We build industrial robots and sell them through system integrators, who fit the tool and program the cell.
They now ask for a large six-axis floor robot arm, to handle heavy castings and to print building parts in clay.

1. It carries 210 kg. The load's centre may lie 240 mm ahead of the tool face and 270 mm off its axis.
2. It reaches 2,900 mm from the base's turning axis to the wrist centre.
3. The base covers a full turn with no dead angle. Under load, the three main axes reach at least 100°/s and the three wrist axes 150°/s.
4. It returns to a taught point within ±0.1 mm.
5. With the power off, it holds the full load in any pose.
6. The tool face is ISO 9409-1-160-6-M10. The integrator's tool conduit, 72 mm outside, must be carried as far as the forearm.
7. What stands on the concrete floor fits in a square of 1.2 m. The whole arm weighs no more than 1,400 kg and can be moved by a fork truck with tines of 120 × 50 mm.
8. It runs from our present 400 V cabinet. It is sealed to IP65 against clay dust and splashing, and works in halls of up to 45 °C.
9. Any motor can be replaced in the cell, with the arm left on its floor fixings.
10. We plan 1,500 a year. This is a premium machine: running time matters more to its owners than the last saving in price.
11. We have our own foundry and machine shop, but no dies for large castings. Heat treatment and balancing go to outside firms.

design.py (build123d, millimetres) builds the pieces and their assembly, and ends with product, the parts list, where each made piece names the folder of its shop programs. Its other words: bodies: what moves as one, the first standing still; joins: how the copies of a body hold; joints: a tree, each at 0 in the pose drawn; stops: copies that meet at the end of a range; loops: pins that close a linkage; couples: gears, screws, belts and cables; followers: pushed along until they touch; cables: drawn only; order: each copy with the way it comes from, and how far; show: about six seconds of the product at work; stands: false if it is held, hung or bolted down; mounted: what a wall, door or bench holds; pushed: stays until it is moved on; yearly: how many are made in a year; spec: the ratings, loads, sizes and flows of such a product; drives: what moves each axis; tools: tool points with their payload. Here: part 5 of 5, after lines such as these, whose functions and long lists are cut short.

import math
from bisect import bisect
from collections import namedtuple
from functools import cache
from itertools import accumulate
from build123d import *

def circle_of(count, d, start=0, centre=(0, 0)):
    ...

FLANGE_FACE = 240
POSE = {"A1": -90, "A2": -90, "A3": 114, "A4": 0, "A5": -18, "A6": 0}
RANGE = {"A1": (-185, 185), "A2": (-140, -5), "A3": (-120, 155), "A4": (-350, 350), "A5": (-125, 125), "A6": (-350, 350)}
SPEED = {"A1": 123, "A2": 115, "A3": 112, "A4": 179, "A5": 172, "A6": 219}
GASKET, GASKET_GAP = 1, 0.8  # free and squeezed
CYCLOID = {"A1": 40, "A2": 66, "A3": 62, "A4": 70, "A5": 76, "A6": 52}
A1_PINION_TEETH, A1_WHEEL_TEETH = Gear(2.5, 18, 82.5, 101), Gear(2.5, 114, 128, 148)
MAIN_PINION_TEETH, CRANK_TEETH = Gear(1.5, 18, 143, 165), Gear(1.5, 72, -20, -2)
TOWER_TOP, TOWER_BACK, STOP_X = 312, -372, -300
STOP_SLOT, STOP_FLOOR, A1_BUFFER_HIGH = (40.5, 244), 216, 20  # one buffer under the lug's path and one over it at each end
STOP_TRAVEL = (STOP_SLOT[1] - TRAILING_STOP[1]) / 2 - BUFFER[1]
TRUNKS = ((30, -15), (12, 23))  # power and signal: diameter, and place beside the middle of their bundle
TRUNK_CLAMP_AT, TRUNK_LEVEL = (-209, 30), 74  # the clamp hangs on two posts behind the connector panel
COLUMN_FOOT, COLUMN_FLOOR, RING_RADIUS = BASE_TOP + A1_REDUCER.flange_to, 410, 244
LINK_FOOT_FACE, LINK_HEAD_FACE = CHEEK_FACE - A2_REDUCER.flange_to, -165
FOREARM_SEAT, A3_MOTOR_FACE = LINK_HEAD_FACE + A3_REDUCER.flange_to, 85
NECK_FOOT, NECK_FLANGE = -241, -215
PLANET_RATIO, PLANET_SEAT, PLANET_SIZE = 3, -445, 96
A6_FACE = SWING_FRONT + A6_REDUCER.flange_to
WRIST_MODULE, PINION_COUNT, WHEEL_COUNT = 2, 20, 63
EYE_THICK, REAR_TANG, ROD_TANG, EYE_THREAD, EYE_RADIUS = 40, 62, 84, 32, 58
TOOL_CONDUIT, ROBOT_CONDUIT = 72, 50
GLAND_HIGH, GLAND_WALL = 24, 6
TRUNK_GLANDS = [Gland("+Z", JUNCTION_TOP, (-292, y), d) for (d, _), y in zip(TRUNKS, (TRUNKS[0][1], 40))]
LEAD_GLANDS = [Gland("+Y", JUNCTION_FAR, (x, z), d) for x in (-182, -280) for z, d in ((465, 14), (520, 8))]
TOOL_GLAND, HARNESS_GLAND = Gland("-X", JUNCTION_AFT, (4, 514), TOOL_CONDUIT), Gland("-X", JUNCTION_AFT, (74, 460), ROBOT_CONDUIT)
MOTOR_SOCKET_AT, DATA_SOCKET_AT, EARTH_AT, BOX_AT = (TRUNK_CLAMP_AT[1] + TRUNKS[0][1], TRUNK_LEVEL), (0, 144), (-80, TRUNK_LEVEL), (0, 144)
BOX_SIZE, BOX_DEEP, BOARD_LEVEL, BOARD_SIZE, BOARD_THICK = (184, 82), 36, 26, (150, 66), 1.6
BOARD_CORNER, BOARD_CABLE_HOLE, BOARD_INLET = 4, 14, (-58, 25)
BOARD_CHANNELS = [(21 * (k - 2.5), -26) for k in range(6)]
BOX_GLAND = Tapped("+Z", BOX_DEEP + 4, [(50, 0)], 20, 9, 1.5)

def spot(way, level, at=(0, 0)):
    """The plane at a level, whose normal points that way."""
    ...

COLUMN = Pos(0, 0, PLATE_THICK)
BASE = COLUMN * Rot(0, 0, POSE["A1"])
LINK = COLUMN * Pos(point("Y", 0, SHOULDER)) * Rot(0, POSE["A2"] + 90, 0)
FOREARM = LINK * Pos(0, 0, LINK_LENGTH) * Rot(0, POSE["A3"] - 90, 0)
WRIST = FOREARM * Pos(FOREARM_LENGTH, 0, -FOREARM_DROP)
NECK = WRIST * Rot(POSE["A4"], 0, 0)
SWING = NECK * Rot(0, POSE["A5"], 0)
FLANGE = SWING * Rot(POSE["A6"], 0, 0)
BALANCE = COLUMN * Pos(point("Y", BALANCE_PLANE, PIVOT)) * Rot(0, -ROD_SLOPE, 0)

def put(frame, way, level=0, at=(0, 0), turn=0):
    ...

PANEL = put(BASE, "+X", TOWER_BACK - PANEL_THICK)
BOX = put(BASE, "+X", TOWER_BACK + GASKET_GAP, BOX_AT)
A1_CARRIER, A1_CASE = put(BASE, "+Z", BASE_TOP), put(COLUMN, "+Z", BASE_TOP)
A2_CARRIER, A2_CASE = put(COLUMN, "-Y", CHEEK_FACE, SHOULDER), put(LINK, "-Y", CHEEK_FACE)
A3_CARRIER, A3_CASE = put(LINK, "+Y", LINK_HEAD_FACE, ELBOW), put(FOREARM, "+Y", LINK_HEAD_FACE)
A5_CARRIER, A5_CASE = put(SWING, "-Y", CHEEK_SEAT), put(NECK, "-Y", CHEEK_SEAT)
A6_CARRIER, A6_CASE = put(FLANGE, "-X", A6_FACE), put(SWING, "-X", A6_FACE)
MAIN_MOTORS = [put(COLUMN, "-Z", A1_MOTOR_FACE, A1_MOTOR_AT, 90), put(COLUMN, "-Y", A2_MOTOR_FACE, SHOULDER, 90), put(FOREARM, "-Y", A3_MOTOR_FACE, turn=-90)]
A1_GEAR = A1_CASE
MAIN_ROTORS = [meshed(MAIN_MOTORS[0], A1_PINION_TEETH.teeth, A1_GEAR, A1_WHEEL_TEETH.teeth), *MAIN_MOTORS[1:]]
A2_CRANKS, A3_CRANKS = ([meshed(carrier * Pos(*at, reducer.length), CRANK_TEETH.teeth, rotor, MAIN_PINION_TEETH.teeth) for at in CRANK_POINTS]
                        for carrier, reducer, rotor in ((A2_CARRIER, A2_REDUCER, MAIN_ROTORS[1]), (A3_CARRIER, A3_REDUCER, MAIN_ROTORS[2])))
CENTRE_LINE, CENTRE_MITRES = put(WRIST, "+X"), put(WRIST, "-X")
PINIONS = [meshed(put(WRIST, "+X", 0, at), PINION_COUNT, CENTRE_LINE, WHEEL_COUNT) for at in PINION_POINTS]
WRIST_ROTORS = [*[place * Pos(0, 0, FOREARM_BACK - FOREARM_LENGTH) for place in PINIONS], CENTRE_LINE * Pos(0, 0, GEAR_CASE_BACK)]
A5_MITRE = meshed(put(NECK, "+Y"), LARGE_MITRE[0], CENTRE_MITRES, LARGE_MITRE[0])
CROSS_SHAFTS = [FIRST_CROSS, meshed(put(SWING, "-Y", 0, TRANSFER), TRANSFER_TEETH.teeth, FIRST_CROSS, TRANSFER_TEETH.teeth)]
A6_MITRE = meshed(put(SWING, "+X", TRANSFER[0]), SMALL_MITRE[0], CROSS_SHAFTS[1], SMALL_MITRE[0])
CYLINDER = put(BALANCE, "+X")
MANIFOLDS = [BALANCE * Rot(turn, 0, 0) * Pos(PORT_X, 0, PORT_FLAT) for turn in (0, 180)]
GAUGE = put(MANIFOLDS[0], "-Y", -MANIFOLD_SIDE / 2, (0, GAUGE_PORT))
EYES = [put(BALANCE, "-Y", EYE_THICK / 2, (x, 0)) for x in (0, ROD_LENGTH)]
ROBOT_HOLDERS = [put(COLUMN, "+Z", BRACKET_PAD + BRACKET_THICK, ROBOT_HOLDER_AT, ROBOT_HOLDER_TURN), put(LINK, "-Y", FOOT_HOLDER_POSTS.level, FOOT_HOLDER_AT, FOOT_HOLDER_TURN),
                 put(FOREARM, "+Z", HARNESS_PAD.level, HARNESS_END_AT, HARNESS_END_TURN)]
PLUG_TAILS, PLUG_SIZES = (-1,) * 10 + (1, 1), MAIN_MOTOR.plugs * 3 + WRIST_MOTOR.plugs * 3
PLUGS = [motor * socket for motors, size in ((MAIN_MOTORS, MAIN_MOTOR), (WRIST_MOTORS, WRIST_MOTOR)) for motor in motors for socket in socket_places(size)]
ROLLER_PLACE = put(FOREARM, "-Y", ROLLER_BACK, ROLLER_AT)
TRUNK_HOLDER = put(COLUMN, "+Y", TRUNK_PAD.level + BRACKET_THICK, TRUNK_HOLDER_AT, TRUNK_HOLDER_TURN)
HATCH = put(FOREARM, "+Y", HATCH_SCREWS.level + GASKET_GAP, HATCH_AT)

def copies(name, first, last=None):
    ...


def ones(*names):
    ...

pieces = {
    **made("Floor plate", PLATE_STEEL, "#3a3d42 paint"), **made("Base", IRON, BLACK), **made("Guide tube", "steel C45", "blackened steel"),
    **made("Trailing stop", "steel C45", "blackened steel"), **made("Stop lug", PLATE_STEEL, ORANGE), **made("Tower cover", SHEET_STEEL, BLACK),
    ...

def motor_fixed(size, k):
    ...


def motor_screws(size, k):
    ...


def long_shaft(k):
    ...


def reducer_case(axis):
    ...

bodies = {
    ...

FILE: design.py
    "neck": [*ones("Wrist neck", "A4 reducer carrier", "Sealing cap", "Front tube bearing outer", "Trunnion", "Trunnion seal", "Support bearing inner", "A5 case seal"), "Carrier seal-3", *reducer_case("A5"),
             *copies("A4 carrier screw", 1, 14), *copies("A5 buffer", 1, 2), *copies("A5 case screw", 1, 12), *copies("Trunnion screw", 1, 4), *ones("Mitre bearing outer", "Spur bearing outer"),
             *ones("A5 tube seal", "Cross shaft seal"), *copies("Wrist oil plug", 3, 4), "Gauge cartridge-4", "Notch pin-5"],
    "swing": [*ones("Swing housing", "Swing cheek", "A5 reducer carrier", "A5 carrier cap", "Support bearing outer", "Oval cover", "Cover gasket", "A6 case seal"), *reducer_case("A6"), *copies("A5 carrier screw", 1, 12),
              *copies("Cheek screw", 1, 4), *ones("Cheek dowel", "Cheek diamond pin", "Bearing cartridge"), *copies("Cartridge screw", 1, 4), *copies("Cover screw", 1, 8), *copies("A6 case screw", 1, 12),
              *copies("Gauge cartridge", 5, 6), *copies("Wrist oil plug", 5, 6), "Swing seal-1", "Mitre bearing outer-2", "Spur bearing outer-2"],
    "flange": [*ones("Tool flange", "A6 reducer carrier", "A6 carrier cap"), *copies("A6 carrier screw", 1, 12)],
    "cylinder": [*ones("Cylinder barrel", "Rear eye", "Cylinder bottom", "Barrel sealing ring", "Cylinder head", "Rod gaiter", "Pressure gauge", "Gauge dial",
                       "Barrel back-up ring", "Lock ring", "Rod guide bush", "Rod wiper", "Eye circlip", "Grease nipple",
                       "Burst plug", "Breather", "Eye bearing outer"), *copies("Rod seal", 1, 2), *copies("Manifold", 1, 2), *copies("Manifold seal", 1, 2), *copies("Manifold screw", 1, 8),
                 *copies("Accumulator", 1, 2), *copies("Fill valve", 1, 2), *copies("Gaiter clip", 1, 2)],
    "rod": [*ones("Piston rod", "Piston", "Piston seal", "Piston bore seal", "Rod eye"), "Eye bearing outer-2", "Eye circlip-2", "Grease nipple-2"],
    "roller": ones("Hose roller"),
    "A1 input": ones("A1 reducer input"),
    "A1 rotor": ones("Main motor rotor", "A1 pinion", "Pinion sealing ring", "A1 pinion screw"),
    **{f"{axis} crank {k}": [f"{axis} reducer crankshaft-{k}"] for axis in ("A2", "A3") for k in (1, 2, 3)},
    **{f"A{k + 1} rotor": [f"Main motor rotor-{k + 1}", f"Main pinion-{k}", f"Pinion sealing ring-{k + 1}", f"Main pinion screw-{k}"] for k in (1, 2)},
    "A4 input": ones("A4 reducer input", "A4 wheel", "Rear tube bearing outer"),
    **{f"A{k + 3} rotor": [f"Wrist motor rotor-{k}", *long_shaft(k), f"A{k + 3} pinion-1", f"Sleeve plug-{k}", f"Sleeve plug-{k + 2}", f"Motor sleeve seal-{k}", f"Coupling sleeve seal-{k}",
                           *[f"{name}-{k}" for name in ("Pinion circlip", "Pinion spacer", "Pinion bearing inner", "Needle bearing inner")]] for k in (1, 2)},
    **{f"A{k + 3} motor bearings": motor_fixed("Wrist", k)[5:] for k in (2, 3)},
    "A5 input": ["A5 reducer input-1", "Large mitre gear-2"],
    "A5 tube": [*ones("A5 tube", "A5 wheel", "Large mitre gear", "Rear tube bearing inner", "Front tube bearing inner"), *copies("Tube key", 1, 2), *copies("Nested bearing outer", 1, 2)],
    "A6 input": ["A6 reducer input-1", "Small mitre gear-4"],
    **{f"A6 cross shaft {k}": [f"Cross shaft-{k}", f"Small mitre gear-{k + 1}", f"Gear key-{k + 1}", f"Gear key-{k + 3}", f"Transfer gear-{k}", f"Shaft washer-{k}", f"Shaft screw-{k}",
                               f"Gear circlip-{k + 1}", f"Mitre bearing inner-{k}", f"Spur bearing inner-{k}"] for k in (1, 2)},
    "A6 shaft": [*ones("A6 shaft", "A6 planetary carrier", "Small mitre gear", "Gear key", "Gear circlip"), *copies("Nested bearing inner", 1, 2)],
    "A6 rotor": ["Wrist motor rotor-3", "A6 planetary sun-1"],
}

MOTOR_PLUGS = list(zip([*copies("Main motor plug", 1, 3), *copies("Motor plug", 1, 2), "Nose motor plug-1"], [*copies("Resolver plug", 1, 5), "Nose resolver plug-1"]))
CROSS_SEATS = [("Trunnion-1", "Cross shaft-1"), ("Bearing cartridge-1", "Cross shaft-2")]
PRESSED = [
    ("Locating pin-1", "Floor plate-1"), ("Foot diamond pin-1", "Floor plate-3"), ("Guide tube-1", "Base-1"), ("Guide tube seal-1", "Column-1"), ("Pinion hub seal-1", "Column-1"),
    ("Pinion hub seal-2", "Column-1"), ("A3 pinion seal-1", "Forearm-1"), ("Wrist pinion seal-1", "Gear case-1"), ("Wrist pinion seal-2", "Gear case-1"), ("Sealing cap-1", "Wrist neck-1"),
    *[(plug, "Forearm-1") for plug in copies("Blanking plug", 1, 4)], *[(f"{axis} carrier cap-1", f"{axis} reducer carrier-1") for axis in ("A5", "A6")],
    *[(f"{name} bearing {ring}-{k}", seat) for k in (1, 2) for name in ("Pinion", "Needle") for ring, seat in (("outer", "Gear case-1"), ("inner", f"A{k + 3} pinion-1"))],
    *zip(copies("Notch pin", 1, 5), ones("Base", "Link arm", "Forearm", "A4 reducer case", "A5 reducer case")), *[(bush, "Eye bearing inner-2") for bush in copies("Eye bush", 1, 2)],
    ("A5 tube seal-1", "Wrist neck-1"), ("Cross shaft seal-1", "Trunnion-1"), ("Swing seal-1", "Swing housing-1"),
    *[(f"{name} bearing {ring}-{k + 1}", seat) for k, seats in enumerate(CROSS_SEATS) for ring, seat in zip(("outer", "inner"), seats) for name in ("Mitre", "Spur")],
    *[(f"Transfer gear-{k}", f"Cross shaft-{k}") for k in (1, 2)], *zip(copies("Sleeve plug", 1, 4), [*copies("Motor sleeve", 1, 2), *copies("Coupling sleeve", 1, 2)]),
    ("A4 wheel-1", "A4 reducer input-1"), ("Rear tube bearing outer-1", "A4 reducer input-1"), ("Rear tube bearing inner-1", "A5 tube-1"),
    ("Front tube bearing outer-1", "Wrist neck-1"), ("Front tube bearing inner-1", "A5 tube-1"), ("A5 wheel-1", "A5 tube-1"), ("Large mitre gear-1", "A5 tube-1"),
    ("Nested bearing outer-1", "A5 wheel-1"), ("Nested bearing outer-2", "Large mitre gear-1"), ("Nested bearing inner-1", "A6 shaft-1"), ("Nested bearing inner-2", "A6 shaft-1"),
    ("Large mitre gear-2", "A5 reducer input-1"), ("Small mitre gear-1", "A6 shaft-1"), ("Small mitre gear-2", "Cross shaft-1"), ("Small mitre gear-3", "Cross shaft-2"),
    ("Small mitre gear-4", "A6 reducer input-1"), ("Support bearing inner-1", "Trunnion-1"),
    ("Cheek dowel-1", "Swing housing-1"), ("Cheek diamond pin-1", "Swing housing-1"), ("Pivot pin-1", "Column-1"), ("Eye bearing outer-1", "Rear eye-1"),
    ("Eye bearing outer-2", "Rod eye-1"), ("Rod guide bush-1", "Cylinder head-1"),
    ("Rod gaiter-1", "Cylinder head-1"),  # pushed on, and squeezed by its clip
    # The plugs are pushed on and locked by their own coupling nuts
    *[(plug, f"{('Main', 'Wrist')[k // 3]} motor housing-{k % 3 + 1}") for k, plugs in enumerate(MOTOR_PLUGS) for plug in plugs],
]
joins = [
    *[[a, b, "press"] for a, b in PRESSED], *[[clip, "Rod gaiter-1", "clamp"] for clip in copies("Gaiter clip", 1, 2)],
    *[[clip, "Gear case-1", "snap"] for clip in (*copies("Case circlip", 1, 2), *copies("Needle circlip", 1, 4))], ["Eye circlip-1", "Rear eye-1", "snap"], ["Eye circlip-2", "Rod eye-1", "snap"],
    *[[f"A1 buffer-{k + 1}", ("Base-1", "Tower cover-1")[k // 2], "glue"] for k in range(4)],
    ["Pinion circlip-1", "A4 pinion-1", "snap"], ["Pinion circlip-2", "A5 pinion-1", "snap"],
    *[[f"Gear circlip-{k + 1}", shaft, "snap"] for k, shaft in enumerate(("A6 shaft-1", "Cross shaft-1", "Cross shaft-2"))],
    ["Rear eye-1", "Cylinder bottom-1", "weld"], ["Cylinder bottom-1", "Cylinder barrel-1", "weld"],
    *[[*long_shaft(k)[j:j + 2], "weld"] for k in (1, 2) for j in range(3)],
    ["Piston-1", "Piston rod-1", "glue"], ["Rod eye-1", "Piston rod-1", "glue"],  # screwed on with thread lock
    ["Gear case-1", "A4 reducer case-1", "glue"],  # screwed together with flange sealant
]


def at(frame, *xyz):
    return list((frame * Pos(*xyz)).position)


def along(frame, *xyz):
    return list((frame * Pos(*xyz)).position - frame.position)


def hinge(name, on, frame, moves=None, **more):
    """About a frame's z."""
    return {"name": name, "type": "hinge", "on": on, "moves": moves or name, "at": at(frame, 0, 0, 0), "axis": along(frame, 0, 0, 1), **more}


CHAIN = ("base", "column", "link arm", "forearm", "neck", "swing", "flange")
AXES = {"A1": put(COLUMN, "-Z", COLUMN_FOOT), "A2": put(LINK, "+Y", LINK_FOOT_FACE), "A3": put(FOREARM, "+Y", FOREARM_SEAT),
        "A4": put(WRIST, "+X", NECK_FOOT), "A5": put(NECK, "+Y"), "A6": put(SWING, "+X", A6_FACE)}
joints = [
    *[hinge(name, CHAIN[k], frame, CHAIN[k + 1], range=[end - POSE[name] for end in RANGE[name]]) for k, (name, frame) in enumerate(AXES.items())],
    hinge("trailing stop", "base", put(BASE, "+Y", 0, (STOP_X, STOP_FLOOR)), type="slide", range=[-STOP_TRAVEL, STOP_TRAVEL]),
    hinge("cylinder", "column", EYES[0]), hinge("rod", "cylinder", CYLINDER, type="slide"), hinge("roller", "forearm", ROLLER_PLACE),
    hinge("A1 input", "column", A1_GEAR), hinge("A1 rotor", "column", MAIN_ROTORS[0]),
    *[hinge(f"A2 crank {k + 1}", "column", place) for k, place in enumerate(A2_CRANKS)], hinge("A2 rotor", "column", MAIN_ROTORS[1]),
    *[hinge(f"A3 crank {k + 1}", "link arm", place) for k, place in enumerate(A3_CRANKS)],
    hinge("A3 rotor", "link arm", MAIN_ROTORS[2]),
    hinge("A4 input", "forearm", CENTRE_LINE), hinge("A4 rotor", "forearm", PINIONS[0]),
    hinge("A5 input", "neck", A5_MITRE), hinge("A5 tube", "neck", CENTRE_LINE), hinge("A5 motor bearings", "forearm", WRIST_ROTORS[1]), hinge("A5 rotor", "A5 motor bearings", PINIONS[1]),
    hinge("A6 input", "swing", A6_MITRE), hinge("A6 cross shaft 2", "swing", CROSS_SHAFTS[1]), hinge("A6 cross shaft 1", "swing", CROSS_SHAFTS[0]),
    hinge("A6 motor bearings", "neck", WRIST_ROTORS[2]), hinge("A6 shaft", "A6 motor bearings", CENTRE_LINE), hinge("A6 rotor", "A6 motor bearings", WRIST_ROTORS[2]),
]


def couple(follows, drive, ratio, first, second, **more):
    return {"follows": follows, "drive": drive, "ratio": ratio, "between": [first, second], **more}


CRANK_RATIO, WRIST_RATIO = CRANK_TEETH.teeth / MAIN_PINION_TEETH.teeth, WHEEL_COUNT / PINION_COUNT
couples = [
    *[couple(f"{axis} input", axis, -CYCLOID[axis], f"{axis} reducer input-1", f"{axis} reducer carrier-1", unit=True) for axis in ("A1", "A4", "A5", "A6")],
    *[couple(f"{axis} crank {k}", axis, -CYCLOID[axis], f"{axis} reducer crankshaft-{k}", f"{axis} reducer case-1", unit=True) for axis in ("A2", "A3") for k in (1, 2, 3)],
    couple("A1 rotor", "A1 input", A1_WHEEL_TEETH.teeth / A1_PINION_TEETH.teeth, "A1 pinion-1", "A1 reducer input-1"),
    couple("A2 rotor", "A2 crank 1", -CRANK_RATIO, "Main pinion-1", "A2 reducer crankshaft-1"),
    couple("A3 rotor", "A3 crank 1", CRANK_RATIO, "Main pinion-2", "A3 reducer crankshaft-1"),
    couple("A4 rotor", "A4 input", -WRIST_RATIO, "A4 pinion-1", "A4 wheel-1"),
    couple("A5 tube", "A5 input", 1, "Large mitre gear-1", "Large mitre gear-2"), couple("A5 rotor", "A5 tube", -WRIST_RATIO, "A5 pinion-1", "A5 wheel-1"),
    couple("A6 cross shaft 2", "A6 input", -1, "Small mitre gear-3", "Small mitre gear-4"), couple("A6 cross shaft 1", "A6 cross shaft 2", -1, "Transfer gear-1", "Transfer gear-2"),
    couple("A6 shaft", "A6 cross shaft 1", 1, "Small mitre gear-1", "Small mitre gear-2"),
    couple("A6 rotor", "A6 shaft", PLANET_RATIO, "A6 planetary sun-1", "A6 planetary carrier-1", unit=True),
    # The trains of A5 and A6 pass through the axes before them, so their rotors make up for those axes too;
    couple("A5 motor bearings", "A4", -WRIST_RATIO, "A5 pinion-1", "A5 wheel-1"), couple("A6 motor bearings", "A5", -1, "Small mitre gear-1", "Small mitre gear-2"),
]


def step(names, frame, way, travel):
    return {"put": [names] if isinstance(names, str) else names, "from": along(frame, *spot(way, 0).z_dir), "travel": travel}


def led(names, frame, *moves):
    return {"put": [names] if isinstance(names, str) else names, "path": [along(frame, *move) for move in moves]}


def group(name, first, *steps):
    return {"group": name, "steps": [{"put": [first] if isinstance(first, str) else first}, *steps]}


def reducer_unit(axis):
    return [*reducer_case(axis), f"{axis} reducer carrier-1", *(copies(f"{axis} reducer crankshaft", 1, 3) if axis in ("A2", "A3") else ones(f"{axis} reducer input"))]


def sealed_reducer(axis, place, *steps):
    return group(f"{axis} reducer", reducer_unit(axis), step(f"{axis} case seal-1", place, "+Z", 60), *steps)


def motor_unit(size, k):
    return [*motor_fixed(size, k), f"{size} motor rotor-{k}"]


def rings(name, k=1):
    return [f"{name} bearing inner-{k}", f"{name} bearing outer-{k}"]


def main_drive(k, pinion):
    place = MAIN_MOTORS[k - 1]
    return [group(f"A{k} motor", motor_unit("Main", k), step(pinion, place, "+Z", 60), step(f"Pinion sealing ring-{k}", place, "+Z", 20), step(pinion.replace("-", " screw-"), place, "+Z", 130)),
            step(f"Main motor seal-{k}", place, "-Z", 200), step(f"@A{k} motor", place, "-Z", 200), step(motor_screws("Main", k), place, "-Z", 310)]


def rear_drive(k):
    rear, *tubes, front = long_shaft(k)
    return [group(f"A{k + 3} sleeve", front, step(f"Sleeve plug-{k + 2}", FOREARM, "-X", 15)),
            group(f"A{k + 3} shaft", rear, step(f"Sleeve plug-{k}", FOREARM, "+X", 15), *[step(name, FOREARM, "+X", 40) for name in (*tubes, f"@A{k + 3} sleeve")],
                  step(f"Motor sleeve seal-{k}", FOREARM, "-X", 15), step(f"Coupling sleeve seal-{k}", FOREARM, "+X", 15)), step(f"@A{k + 3} shaft", FOREARM, "-X", 940),
            step(f"Wrist motor seal-{k}", FOREARM, "-X", 20), step(motor_unit("Wrist", k), FOREARM, "-X", 50), step(motor_screws("Wrist", k), FOREARM, "-X", 260)]


def wrist_pinion(k):
    return [step(rings("Pinion", k), WRIST, "+X", 80), step(f"Case circlip-{k}", WRIST, "+X", 70), step(f"A{k + 3} pinion-1", WRIST, "+X", 170), step(f"Pinion spacer-{k}", WRIST, "-X", 90),
            step(f"Needle circlip-{k}", WRIST, "-X", 80), step(rings("Needle", k), WRIST, "-X", 70), step(f"Needle circlip-{k + 2}", WRIST, "-X", 60),
            step(f"Pinion circlip-{k}", WRIST, "-X", 60), step(f"Wrist pinion seal-{k}", WRIST, "-X", 50)]


def oil_plugs(first, frame):
    return [step(f"Wrist oil plug-{first + k}", frame, way, 15) for k, way in enumerate(("+Z", "-Z"))]


def cross_shaft_steps(k):
    """The mitre bearing's inner ring stands on a tube while the shaft is pressed in, and the shaft on its end for the gear."""
    return [step(rings("Mitre", k), SWING, "+Y", 15), step(f"Cross shaft-{k}", SWING, "-Y", 80), step(rings("Spur", k), SWING, "-Y", 35),
            step(f"Gear key-{k + 1}", CROSS_SHAFTS[k - 1], "+X", 10), step(f"Small mitre gear-{k + 1}", SWING, "+Y", 20), step(f"Gear circlip-{k + 1}", SWING, "+Y", 10)]


def shaft_end(k):
    return [step(f"Gear key-{k + 3}", CROSS_SHAFTS[k - 1], "+X", 8), *[step(f"{name}-{k}", SWING, "-Y", 30) for name in ("Transfer gear", "Shaft washer", "Shaft screw")]]


def side_block(k):
    place = MANIFOLDS[k - 1]
    return [step(f"Manifold seal-{k}", place, "+Z", 10), group(f"manifold {k}", f"Manifold-{k}", step(f"Accumulator-{k}", place, "-X", 20), step(f"Fill valve-{k}", place, "+Y", 20)),
            step(f"@manifold {k}", place, "+Z", 30), step(copies("Manifold screw", 4 * k - 3, 4 * k), place, "+Z", 110)]


order = [
    group("front plate", "Floor plate-1", step("Locating pin-1", BASE, "+Z", 40)), group("rear plate", "Floor plate-3", step("Foot diamond pin-1", BASE, "+Z", 40)),
    sealed_reducer("A1", A1_CASE, step("Case plug-1", A1_CASE, "-X", 50)),
    group("column", "Column-1", step("Guide tube seal-1", COLUMN, "-Z", 60), step("Pinion hub seal-1", COLUMN, "+Z", 40), step("Pinion hub seal-2", COLUMN, "+Y", 150),
          step("@A1 reducer", COLUMN, "-Z", 40), step(copies("A1 case screw", 1, 14), COLUMN, "-Z", 110), step("Stop lug-1", COLUMN, "-Z", 70),
          step(copies("Lug screw", 1, 4), COLUMN, "-Z", 130)),
    group("resolver box", "Resolver box-1", step("Resolver board-1", BOX, "-Z", 40), step(copies("Board screw", 1, 4), BOX, "-Z", 40), step("Trunk gland-1", BOX, "+Z", 20)),
    group("panel", "Connector panel-1", step(ones("Motor cable socket", "Data cable socket", "Earth stud"), PANEL, "-Z", 30), step("Socket hood-1", PANEL, "+Z", 30),
          step([*copies("Socket screw", 1, 4), "Earth nut-1"], PANEL, "-Z", 40),
          step("Earth nut-2", PANEL, "+Z", 30), step("Box gasket-1", PANEL, "+Z", 10), step("@resolver box", PANEL, "+Z", 20), step(copies("Box screw", 1, 4), PANEL, "-Z", 20)),
    group("tower cover", "Tower cover-1", step(copies("A1 buffer", 3, 4), BASE, "-Z", 10)),
    group("base", "Base-1", step("Guide foot seal-1", BASE, "+Z", 20), step(ones("Guide tube", "Notch pin"), BASE, "+Z", 20),
          step([*copies("A1 buffer", 1, 2), "Trailing stop-1"], BASE, "+Z", 120), step("@tower cover", BASE, "+Z", 30),
          step(copies("Tower screw", 1, 4), BASE, "+Z", 20), step("Carrier seal-1", BASE, "+Z", 200), step("@column", BASE, "+Z", 220),
          step(copies("A1 carrier screw", 1, 18), BASE, "-Z", 270), step("Trunk clamp-1", BASE, "-Z", 120), step(copies("Holder screw", 17, 18), BASE, "-Z", 120),
          *[step(plate, BASE, "-Z", 40) for plate in ("@front plate", "Floor plate-2", "@rear plate", "Floor plate-4")],
          step(copies("Foot washer", 1, 8), BASE, "+Z", 10), step(copies("Foot bolt", 1, 8), BASE, "+Z", 60)),

    {"put": ["@base"]}, step(copies("Floor anchor", 1, 16), BASE, "+Z", 40), step("Gauge cartridge-1", COLUMN, "+Z", 50), step("Earth screw-2", COLUMN, "-Y", 20),
    step("@panel", PANEL, "-Z", 80), step(copies("Panel screw", 1, 4), PANEL, "-Z", 20),

    step(copies("Arm buffer", 1, 2), COLUMN, "-Y", 50), step(copies("Buffer bush", 1, 2), COLUMN, "-Y", 50), step(copies("Buffer screw", 1, 2), COLUMN, "-Y", 60),
    sealed_reducer("A2", A2_CASE, step("Carrier seal-2", A2_CASE, "-Z", 10)),
    group("link arm", "Link arm-1", step("@A2 reducer", LINK, "+Y", 120), step(copies("A2 case screw", 1, 24), LINK, "+Y", 120),
          step(copies("Oil plug", 2, 3), LINK, "-Y", 20), step("Gauge cartridge-3", LINK, "-Y", 50), step("Notch pin-2", LINK, "+Y", 40)),
    step("@link arm", LINK, "-Y", 200), step([*copies("A2 carrier screw", 1, 16), "Gauge cartridge-2"], COLUMN, "+Y", 180),
    *main_drive(1, "A1 pinion-1"), *main_drive(2, "Main pinion-1"),

    sealed_reducer("A3", A3_CASE),
    group("forearm", "Forearm-1", step("A3 pinion seal-1", FOREARM, "-Y", 90), step("@A3 reducer", FOREARM, "-Y", 110), step(copies("A3 case screw", 1, 24), FOREARM, "-Y", 80),
          step(copies("Arm buffer", 3, 4), FOREARM, "-Y", 50), step(copies("Buffer bush", 3, 4), FOREARM, "-Y", 50), step(copies("Buffer screw", 3, 4), FOREARM, "-Y", 60),
          step(copies("Blanking plug", 1, 4), FOREARM, "-X", 15), step(ones("Power gland", "Signal gland"), FOREARM, "+Y", 30),
          step(["Oil plug-4", *copies("Pad stud", 1, 4)], FOREARM, "+Z", 30), step(["Oil plug-5", "Cable eye-1"], FOREARM, "-Z", 30), step("Notch pin-3", FOREARM, "-Y", 20)),
    step("@forearm", LINK, "+Y", 60), step(copies("A3 carrier screw", 1, 30), LINK, "-Y", 170), *main_drive(3, "Main pinion-2"),

    group("trunnion", "Trunnion-1", step("Trunnion seal-1", NECK, "+Y", 20), step("Cross shaft seal-1", NECK, "-Y", 40), *cross_shaft_steps(1)),
    group("cartridge", "Bearing cartridge-1", *cross_shaft_steps(2)),
    sealed_reducer("A5", A5_CASE, step("Large mitre gear-2", NECK, "-Y", 30), step("A5 carrier cap-1", NECK, "+Y", 15), step("Notch pin-5", NECK, "+Y", 40)),
    sealed_reducer("A6", A6_CASE, step("Small mitre gear-4", SWING, "-X", 20), step("A6 carrier cap-1", SWING, "+X", 15)),
    group("A4 reducer", reducer_unit("A4"), step("A4 wheel-1", WRIST, "-X", 30), step(copies("Nose screw", 1, 16), WRIST, "+X", 195),
          step("Carrier seal-3", WRIST, "+X", 10), step("Case plug-2", WRIST, "-Z", 15), step("Notch pin-4", WRIST, "+X", 60)),
    group("A6 shaft", "A6 shaft-1", step(rings("Nested", 2), WRIST, "+X", 30), step("Gear key-1", CENTRE_MITRES, "+X", 10), step("Small mitre gear-1", WRIST, "+X", 20),
          step("Gear circlip-1", WRIST, "+X", 10)),
    group("swing housing", "Swing housing-1", step("@cartridge", SWING, "-Y", 110), step(copies("Cartridge screw", 1, 4), SWING, "-Y", 50),
          step("@A6 reducer", SWING, "+X", 60), step(copies("A6 case screw", 1, 12), SWING, "+X", 60), step("Tool flange-1", SWING, "+X", 10), step(copies("A6 carrier screw", 1, 12), SWING, "+X", 60),
          step(ones("Cheek dowel", "Cheek diamond pin"), SWING, "+Y", 20), *oil_plugs(5, SWING)),
    group("gear case", "Gear case-1", *wrist_pinion(1), *wrist_pinion(2), *oil_plugs(1, WRIST)),
    group("wrist", "Wrist neck-1", *oil_plugs(3, NECK), step("A5 tube seal-1", NECK, "+X", 140),
          step(rings("Front tube"), NECK, "+X", 130), step("A5 tube-1", NECK, "-X", 220), led("Tube key-2", NECK, (0, 4, 0), (40, 0, 0), (0, 60, 0)),
          led("Large mitre gear-1", NECK, (41, 0, 0), (0, 110, 0)), step("@A4 reducer", NECK, "-X", 170), step(copies("A4 carrier screw", 1, 14), NECK, "+X", 380),
          step(rings("Rear tube"), NECK, "-X", 30), step("Tube key-1", CENTRE_LINE, "+X", 10), step("A5 wheel-1", NECK, "-X", 20),
          step("@A6 shaft", NECK, "+X", 500), step(rings("Nested", 1), NECK, "-X", 45), step("Sealing cap-1", NECK, "+X", 15),
          step("@trunnion", NECK, "-Y", 40), step(copies("Trunnion screw", 1, 4), NECK, "-Y", 40), step(rings("Support"), NECK, "-Y", 50),
          step("@A5 reducer", NECK, "+Y", 40), step(copies("A5 case screw", 1, 12), NECK, "+Y", 80),
          led("@swing housing", SWING, (0, -49, 0), (250, 0, 0)), step("Swing cheek-1", SWING, "+Y", 20),
          step([*copies("A5 carrier screw", 1, 12), *copies("Cheek screw", 1, 4), *copies("Gauge cartridge", 5, 6)], SWING, "+Y", 50),
          step("Swing seal-1", SWING, "-Y", 45), *shaft_end(1), *shaft_end(2),
          step("Cover gasket-1", SWING, "-Y", 10), step("Oval cover-1", SWING, "-Y", 10), step(copies("Cover screw", 1, 8), SWING, "-Y", 25),
          step("A5 buffer-1", NECK, "+Z", 15), step("A5 buffer-2", NECK, "-Z", 15),
          step("@gear case", WRIST, "-X", 100), step(copies("Tie screw", 1, 2), WRIST, "+X", 100), step("Gauge cartridge-4", WRIST, "+X", 50),
          step([f"A6 planetary {part}-1" for part in ("ring", "carrier", "sun")], WRIST, "-X", 70), step([*copies("Planetary screw", 1, 4), "Wrist motor seal-3"], WRIST, "-X", 70),
          step(motor_unit("Wrist", 3), WRIST, "-X", 50), step(motor_screws("Wrist", 3), WRIST, "-X", 260)),
    step("@wrist", WRIST, "+X", 300), *rear_drive(1), *rear_drive(2),

    step("Column bracket-1", COLUMN, "+Z", 30), step([*ones("Conduit holder", "Harness holder"), *copies("Column bracket screw", 1, 2)], COLUMN, "+Z", 30),
    step([*copies("Holder screw", 1, 2), *copies("Holder screw", 9, 10)], COLUMN, "+Z", 60), step("Pivot pin-1", COLUMN, "-Y", 60),
    group("piston rod", "Piston rod-1", step("Piston bore seal-1", BALANCE, "-X", 40), step("Piston-1", BALANCE, "-X", 40), step("Piston seal-1", BALANCE, "-X", 30)),
    group("cylinder head", "Cylinder head-1", step("Rod guide bush-1", BALANCE, "-X", 95), *[step(ring, BALANCE, "+X", 45) for ring in ("Rod seal-1", "Rod seal-2", "Rod wiper-1")],
          *[step(ring, BALANCE, "-X", 40) for ring in ones("Barrel sealing ring", "Barrel back-up ring")]),
    group("counterbalance", "Cylinder barrel-1", step("Cylinder bottom-1", BALANCE, "-X", 20), step("Rear eye-1", BALANCE, "-X", 10), step("Lock ring-1", BALANCE, "+X", 60),
          step("@piston rod", BALANCE, "+X", 290), step("@cylinder head", BALANCE, "+X", 220), step("Rod gaiter-1", BALANCE, "+X", 120),
          *[step(clip, BALANCE, "+X", 120) for clip in copies("Gaiter clip", 1, 2)], step("Rod eye-1", BALANCE, "+X", 35),
          *side_block(1), *side_block(2), step(ones("Pressure gauge", "Gauge dial"), GAUGE, "+Z", 15), step("Burst plug-1", MANIFOLDS[1], "-Y", 15),
          step("Breather-1", CYLINDER, "-Y", 15), step(rings("Eye", 1), BALANCE, "-Y", 45), step(rings("Eye", 2), BALANCE, "-Y", 45), step(copies("Eye circlip", 1, 2), BALANCE, "-Y", 15),
          step("Eye bush-1", BALANCE, "+Y", 25), step("Eye bush-2", BALANCE, "-Y", 25), step("Grease nipple-1", BALANCE, "+Z", 10), step("Grease nipple-2", BALANCE, "-Z", 10)),
    {**step("@counterbalance", BALANCE, "-Y", 120), "turn": {"at": at(BALANCE, 0, 0, 0), "axis": along(BALANCE, 0, 1, 0), "angle": 14}},
    step(ones("Rod pin", "Eye washer"), LINK, "-Y", 120),
    step(ones("Pivot keeper", "Rod keeper"), LINK, "-Y", 10), step(copies("Keeper screw", 1, 6), LINK, "-Y", 20),

    step(ones("Column junction", "Oil plug"), COLUMN, "+Z", 330), step(copies("Junction screw", 1, 2), COLUMN, "+Z", 160),
    step("Trunk bracket-1", COLUMN, "+Y", 30), step(copies("Trunk bracket screw", 1, 2), COLUMN, "+Y", 30), step("Conduit holder-5", COLUMN, "+Y", 40), step(copies("Holder screw", 15, 16), COLUMN, "+Y", 60),
    step([*copies("Conduit holder", 2, 3), "Forearm bracket-1"], LINK, "-Y", 40), step([*copies("Holder screw", 3, 6), *copies("Forearm bracket screw", 1, 2)], LINK, "-Y", 60),
    step(["Conduit holder-4", "Harness holder-2", "Earth screw-1"], LINK, "-Y", 130), step([*copies("Holder screw", 7, 8), *copies("Holder screw", 11, 12)], LINK, "-Y", 100),
    step(["Harness holder-3", "Roller bracket-1"], FOREARM, "+Z", 60), step([*copies("Holder screw", 13, 14), *copies("Pad nut", 1, 4)], FOREARM, "+Z", 80),
    step("Hose roller-1", FOREARM, "+Z", 120), *[step(name, ROLLER_PLACE, "+Z", 60) for name in ones("Roller axle", "Roller screw")], step("Roller nut-1", ROLLER_PLACE, "-Z", 20),
    *[step(list(plugs), PLUGS[2 * k], "+Z", 65) for k, plugs in enumerate(MOTOR_PLUGS)],
    step("Hatch gasket-1", HATCH, "+Z", 10), step("Hatch cover-1", HATCH, "+Z", 10), step(copies("Hatch screw", 1, 6), HATCH, "+Z", 20),
]

FRAMES = dict(zip(CHAIN, (BASE, COLUMN, LINK, FOREARM)))


def cable(d, *runs):
    """Each run is a body with points and directions in its frame."""
    return {"d": d, "finish": "black rubber", "through": [[body, at(FRAMES[body], *xyz), along(FRAMES[body], *way)] for body, *marks in runs for xyz, way in marks]}


def lead(d, plug, body, *marks):
    """From a motor plug's tail to the junction, or into the harness."""
    place, tail, size = FRAMES[body].inverse() * PLUGS[plug], PLUG_TAILS[plug], PLUG_SIZES[plug]
    return cable(d, (body, (at(place, 0, size.tail * tail, size.d / 2), along(place, 0, tail, 0)), *marks))


def clamped(holder, body, d=ROBOT_CONDUIT, beside=(0, 0)):
    """Through the holder of a conduit, from face to face."""
    place = FRAMES[body].inverse() * holder
    return [(at(place, x, beside[0], d / 2 + 10 + beside[1]), along(place, 1, 0, 0)) for x in (-20, 20)]


def into_harness(beside):
    """Through the cable star in the harness's last holder."""
    return [(xyz, [-v for v in way]) for xyz, way in clamped(ROBOT_HOLDERS[2], "forearm", beside=beside)[::-1]]


def through(gland, way=-1):
    """Into the junction, or out of it (way 1)."""
    place = spot(*gland[:3]).location
    return [(at(place, 0, 0, z), along(place, 0, 0, way)) for z in (0, GLAND_HIGH)][::way]


def in_trunk_clamp(beside):
    return [((TRUNK_CLAMP_AT[0] + x, TRUNK_CLAMP_AT[1] + beside, TRUNK_LEVEL), FORE) for x in (-15, 15)]


def arch(beside=0):
    """From the guide tube over the horn, and through the holder there."""
    return [((26, beside, 680), UP), ((-82, beside, 792), AFT), *clamped(TRUNK_HOLDER, "column", TOOL_CONDUIT, (0, beside))]


def on_board(place, above):
    """A point over the resolver board's parts side, in the base's frame."""
    return (TOWER_BACK + GASKET_GAP + BOARD_LEVEL - BOARD_THICK - above, BOX_AT[0] + place[0], BOX_AT[1] - place[1])


FORE, AFT, FAR, NEAR, UP, DOWN = (tuple(spot(way, 0).z_dir) for way in ("+X", "-X", "+Y", "-Y", "+Z", "-Z"))
(POWER_TRUNK, POWER_AT), (SIGNAL_TRUNK, SIGNAL_AT) = TRUNKS
# Rails, all from the cabinet, which is left out with its fuses, drives, brake outputs and two-channel stop circuit (a stop cuts the drives and closes the brakes):
#   motor phases: 400 V from the 600 V bus, 64 A peak (A1 to A3) and 20 A peak (A4 to A6), through the motor cable socket and the power trunk;
#   brakes: 24 V, 1.3 A each (A1 to A3) and 0.8 A each (A4 to A6), in the same socket and trunk;
#   earth: from the socket's contact to the panel's stud, to each motor's housing and to the screw in the link arm's head; the column's screw is for the tool's earth;
#   logic: 24 V, 0.4 A, through the data socket to the resolver board, which makes its own 12 V and 5 V.
# Each motor has a power lead (three phases, brake pair and earth: 6 mm2 for A1 to A3, 2.5 mm2 for A4 to A6) from its drive and brake output,
# and a signal lead (three resolver pairs and the winding sensor) to its input on the resolver board. All twelve are plugged to the trunks in the column junction;
# those of A3 to A6 run unbroken through the harness conduit, leave it by the cable star in its last holder, and end in their motors' plugs.
# A1: the trunks are torsion cable for 180 degrees a metre, and are clamped untwisted at A1 = 0. They are free for 1.2 m, from the clamp in the base
#   through a slack bow, the guide tube and the arch's conduit to the holder behind the arch: 154 degrees a metre at the ends of the range.
# A2: 845 lie between the holders on the column and in the link arm's foot, above the base's tower; at a radius of three diameters the range asks for 835.
# A3: 1,900 lie between the link arm's foot and the forearm, and the range asks for 1,870; what is spare lies as a wave in the hollow beam
# The thick conduit is for the tool's lines, which are left out with the tool
STAR = circle_of(7, 34)
cables = [
    cable(POWER_TRUNK, ("base", ((-352, *MOTOR_SOCKET_AT), FORE), *in_trunk_clamp(POWER_AT), ((-56, 10, 42), FORE), ((42, 0, 140), UP)),
          ("column", ((0, POWER_AT, 360), UP), *arch(POWER_AT), *through(TRUNK_GLANDS[0]))),
    cable(SIGNAL_TRUNK, ("base", (on_board(BOX_GLAND.points[0], 2), FORE), ((-310, 50, 144), FORE), ((-267, 51, 109), (0.22, 0, -1)), *in_trunk_clamp(SIGNAL_AT), ((-62, 46, 36), FORE), ((32, 32, 130), UP)),
          ("column", ((0, SIGNAL_AT, 360), UP), *arch(SIGNAL_AT), *through(TRUNK_GLANDS[1]))),
    cable(TOOL_CONDUIT, ("column", ((0, 0, 360), UP), *arch())),  # it sleeves the trunks, and its lower end turns freely in the guide tube
    cable(4, ("base", ((-378, *DATA_SOCKET_AT), FORE), ((-362, -27, 132), (0, -1, -0.45)), (on_board(BOARD_INLET, 0), FORE))),
    *[cable(3, ("base", (on_board(BOX_GLAND.points[0], 2), AFT), (on_board((u / 2 + 20, v / 2), 18), (0, u - 50, -v)), (on_board((u, v), 0), FORE))) for u, v in BOARD_CHANNELS],
    cable(5, ("base", ((-334, -45, MOTOR_SOCKET_AT[1]), NEAR), ((-334, -62, EARTH_AT[1]), NEAR), ((-361, EARTH_AT[0] - 5, EARTH_AT[1]), AFT))),
    # The earth lead leaves the harness in a loop, which lets the harness slide.
    cable(12, ("link arm", ((-40, -246, 1190), (0.4, 0, 1)), ((-12, -226, 1340), (-0.1, 0, 1)), ((-54, -224, 1382), AFT), ((-92, -226, 1336), (0.2, 0, -1)), ((-36, -246, 1200), (0.2, -0.2, -1)))),
    cable(5, ("link arm", ((-70, -224, 1378), (1, 0, 1)), ((-30, -194, 1394), (1, 1, 0)))),
    cable(TOOL_CONDUIT, ("column", *through(TOOL_GLAND, 1), ((-545, -198, 478), (0, -1, -0.22)), ((-330, -400, 428), FORE), ((-290, -400, 428), FORE), ((70, -400, 437), (1, 0, 0.1))),
          ("link arm", ((0, -394, 60), UP), ((0, -394, 190), UP), ((0, -398, 630), UP), ((0, -378, 1075), UP), ((0, -384, 1150), (0, -0.2, 1))),
          ("forearm", ((140, -440, 90), (1, 0.45, 0.55)), ((284, -262, 130), (0.65, 1, -0.05)), ((420, -134, 108), FORE), ((460, -134, 108), FORE))),
    cable(ROBOT_CONDUIT, ("column", *through(HARNESS_GLAND, 1), ((-494, -75, 432), (0, -1, -0.18)), ((-400, -217, 417), (1, -0.42, 0)), *clamped(ROBOT_HOLDERS[0], "column"),
                          ((8, -342, 367), (1, 0.1, -0.12)), ((260, -271, 454), (0.54, 0.23, 1))),
          ("link arm", *clamped(ROBOT_HOLDERS[1], "link arm"), ((114, -261, 321), UP), ((-85, -277, 853), (0, 0.17, 1)), ((-56, -236, 1179), (0.6, -0.23, 1)), ((34, -299, 1273), (1, -0.8, 0.74))),
          ("forearm", ((165, -310, 66), (1, 0.57, 0.8)), ((250, -201, 116), (0.42, 1, 0.1)), *clamped(ROBOT_HOLDERS[2], "forearm"))),
    lead(14, 0, "column", ((-150, 190, 510), (-0.7, -0.1, -1)), *through(LEAD_GLANDS[0])),
    lead(8, 1, "column", ((-145, 172, 548), (-1, 0.2, -1)), *through(LEAD_GLANDS[1])),
    lead(14, 2, "column", ((232, 100, 606), DOWN), ((232, 145, 561), FAR), ((110, 272, 545), AFT), ((-170, 262, 490), (-1, -0.15, -0.2)), *through(LEAD_GLANDS[2])),
    lead(8, 3, "column", ((214, 135, 691), AFT), ((180, 175, 670), (0, 1, -0.8)), ((90, 270, 570), (-1, 0, -0.3)), ((-170, 262, 530), (-1, -0.15, -0.1)), *through(LEAD_GLANDS[3])),
    lead(14, 4, "forearm", ((180, 170, 45), (1, -0.2, 0.4)), ((340, 140, 112), (1, -0.5, 0.4)), *into_harness((0, 0))),
    lead(8, 5, "forearm", ((185, 175, 28), (1, -0.2, 0.5)), ((352, 152, 112), (1, -0.5, 0.5)), *into_harness(STAR[2])),
    lead(11, 6, "forearm", ((-200, 98, 90), (1, 0.1, 0.5)), ((0, 100, 135), FORE), ((290, 92, 150), FORE), *into_harness(STAR[1])),
    lead(8, 7, "forearm", ((-200, 100, 72), (1, 0.1, 0.6)), ((0, 100, 122), FORE), ((285, 88, 136), FORE), *into_harness(STAR[0])),
    lead(11, 8, "forearm", ((-200, 98, -115), FORE), ((60, 104, -122), FORE), ((230, 122, 20), (1, 0, 1.2)), ((330, 104, 105), (1, -0.6, 0.7)), *into_harness(STAR[6])),
    lead(8, 9, "forearm", ((-200, 98, -135), FORE), ((66, 104, -134), FORE), ((240, 122, 12), (1, 0, 1.2)), ((346, 106, 95), (1, -0.6, 0.7)), *into_harness(STAR[5])),
    lead(11, 10, "forearm", ((335, 40, -21), AFT), ((290, 85, -21), FAR), ((290, 124, -21), FAR), ((350, 176, 25), (1, 0, 1)), ((400, 110, 116), (0, -1, 0.6)), *into_harness(STAR[4])),
    lead(8, 11, "forearm", ((335, 40, -61), AFT), ((290, 85, -61), FAR), ((290, 124, -61), FAR), ((362, 178, 10), (1, 0, 1.2)), ((410, 114, 128), (0, -1, 0.7)), *into_harness(STAR[3])),
]

TORQUE = {"A1": (5000, 12000), "A2": (7000, 17000), "A3": (5000, 11000), "A4": (1400, 3000), "A5": (1400, 3000), "A6": (800, 1800)}
product = {
    "name": "Six-axis industrial robot arm",
    "yearly": 1500,
    "pieces": pieces, "bodies": bodies, "joins": joins, "joints": joints, "couples": couples, "cables": cables, "order": order,
    "loops": [{"between": ["rod", "link arm"], "at": at(EYES[1], 0, 0, EYE_THICK / 2), "axis": along(EYES[1], 0, 0, 1)}],
    "followers": [{"joint": "trailing stop", "between": ["Trailing stop-1", "Stop lug-1"], "pushed": True}],
    "stops": [{"joint": "trailing stop", "at": side * STOP_TRAVEL, "between": ["Trailing stop-1", f"A1 buffer-{k}"]} for k, side in ((1, -1), (2, 1))],
    # The A6 motor turns with A4 as well as with A5
    "drives": [{"joint": axis, "by": [f"{('Main', 'Wrist')[k // 3]} motor {part}-{k % 3 + 1}" for part in ("stator", "rotor")], "rated": rated, "peak": peak,
                "speed": SPEED[axis], "brake": True, **{"A5": {"with": "A4"}, "A6": {"with": "A5"}}.get(axis, {})} for k, (axis, (rated, peak)) in enumerate(TORQUE.items())],
    "tools": [{"on": "Tool flange-1", "at": at(FLANGE, FLANGE_FACE, 0, 0), "payload_kg": 210}],
    "show": [{"move": dict(zip(AXES, angles)), "seconds": seconds} for *angles, seconds in (
        (-35, 30, -15, 55, -30, -40, 1.3), (-12, 42, -36, 25, -16, -20, 0.6), (12, 30, -15, -20, -23, 15, 0.6), (35, 42, -36, -55, -27, 45, 0.6),
        (0, 70, -88, 0, 12, 0, 1.2), (0, 20, -30, 0, 94, 180, 1.4), (0, 0, 0, 0, 0, 0, 1.4))],
    "stands": False,
    "mounted": [*copies("Floor plate", 1, 4), *copies("Floor anchor", 1, 16)],
    # The pressure is that of the stretched arm with warm gas, three quarters of what the burst disc opens at.
    "spec": {"grams": 1225000, "volts": 400, "watts": 13500, "ip": 65, "mates": [["Tool flange-1", "PCD 160"]], "loads": [{"in": "Cylinder barrel-1", "bar": 300}]},
}
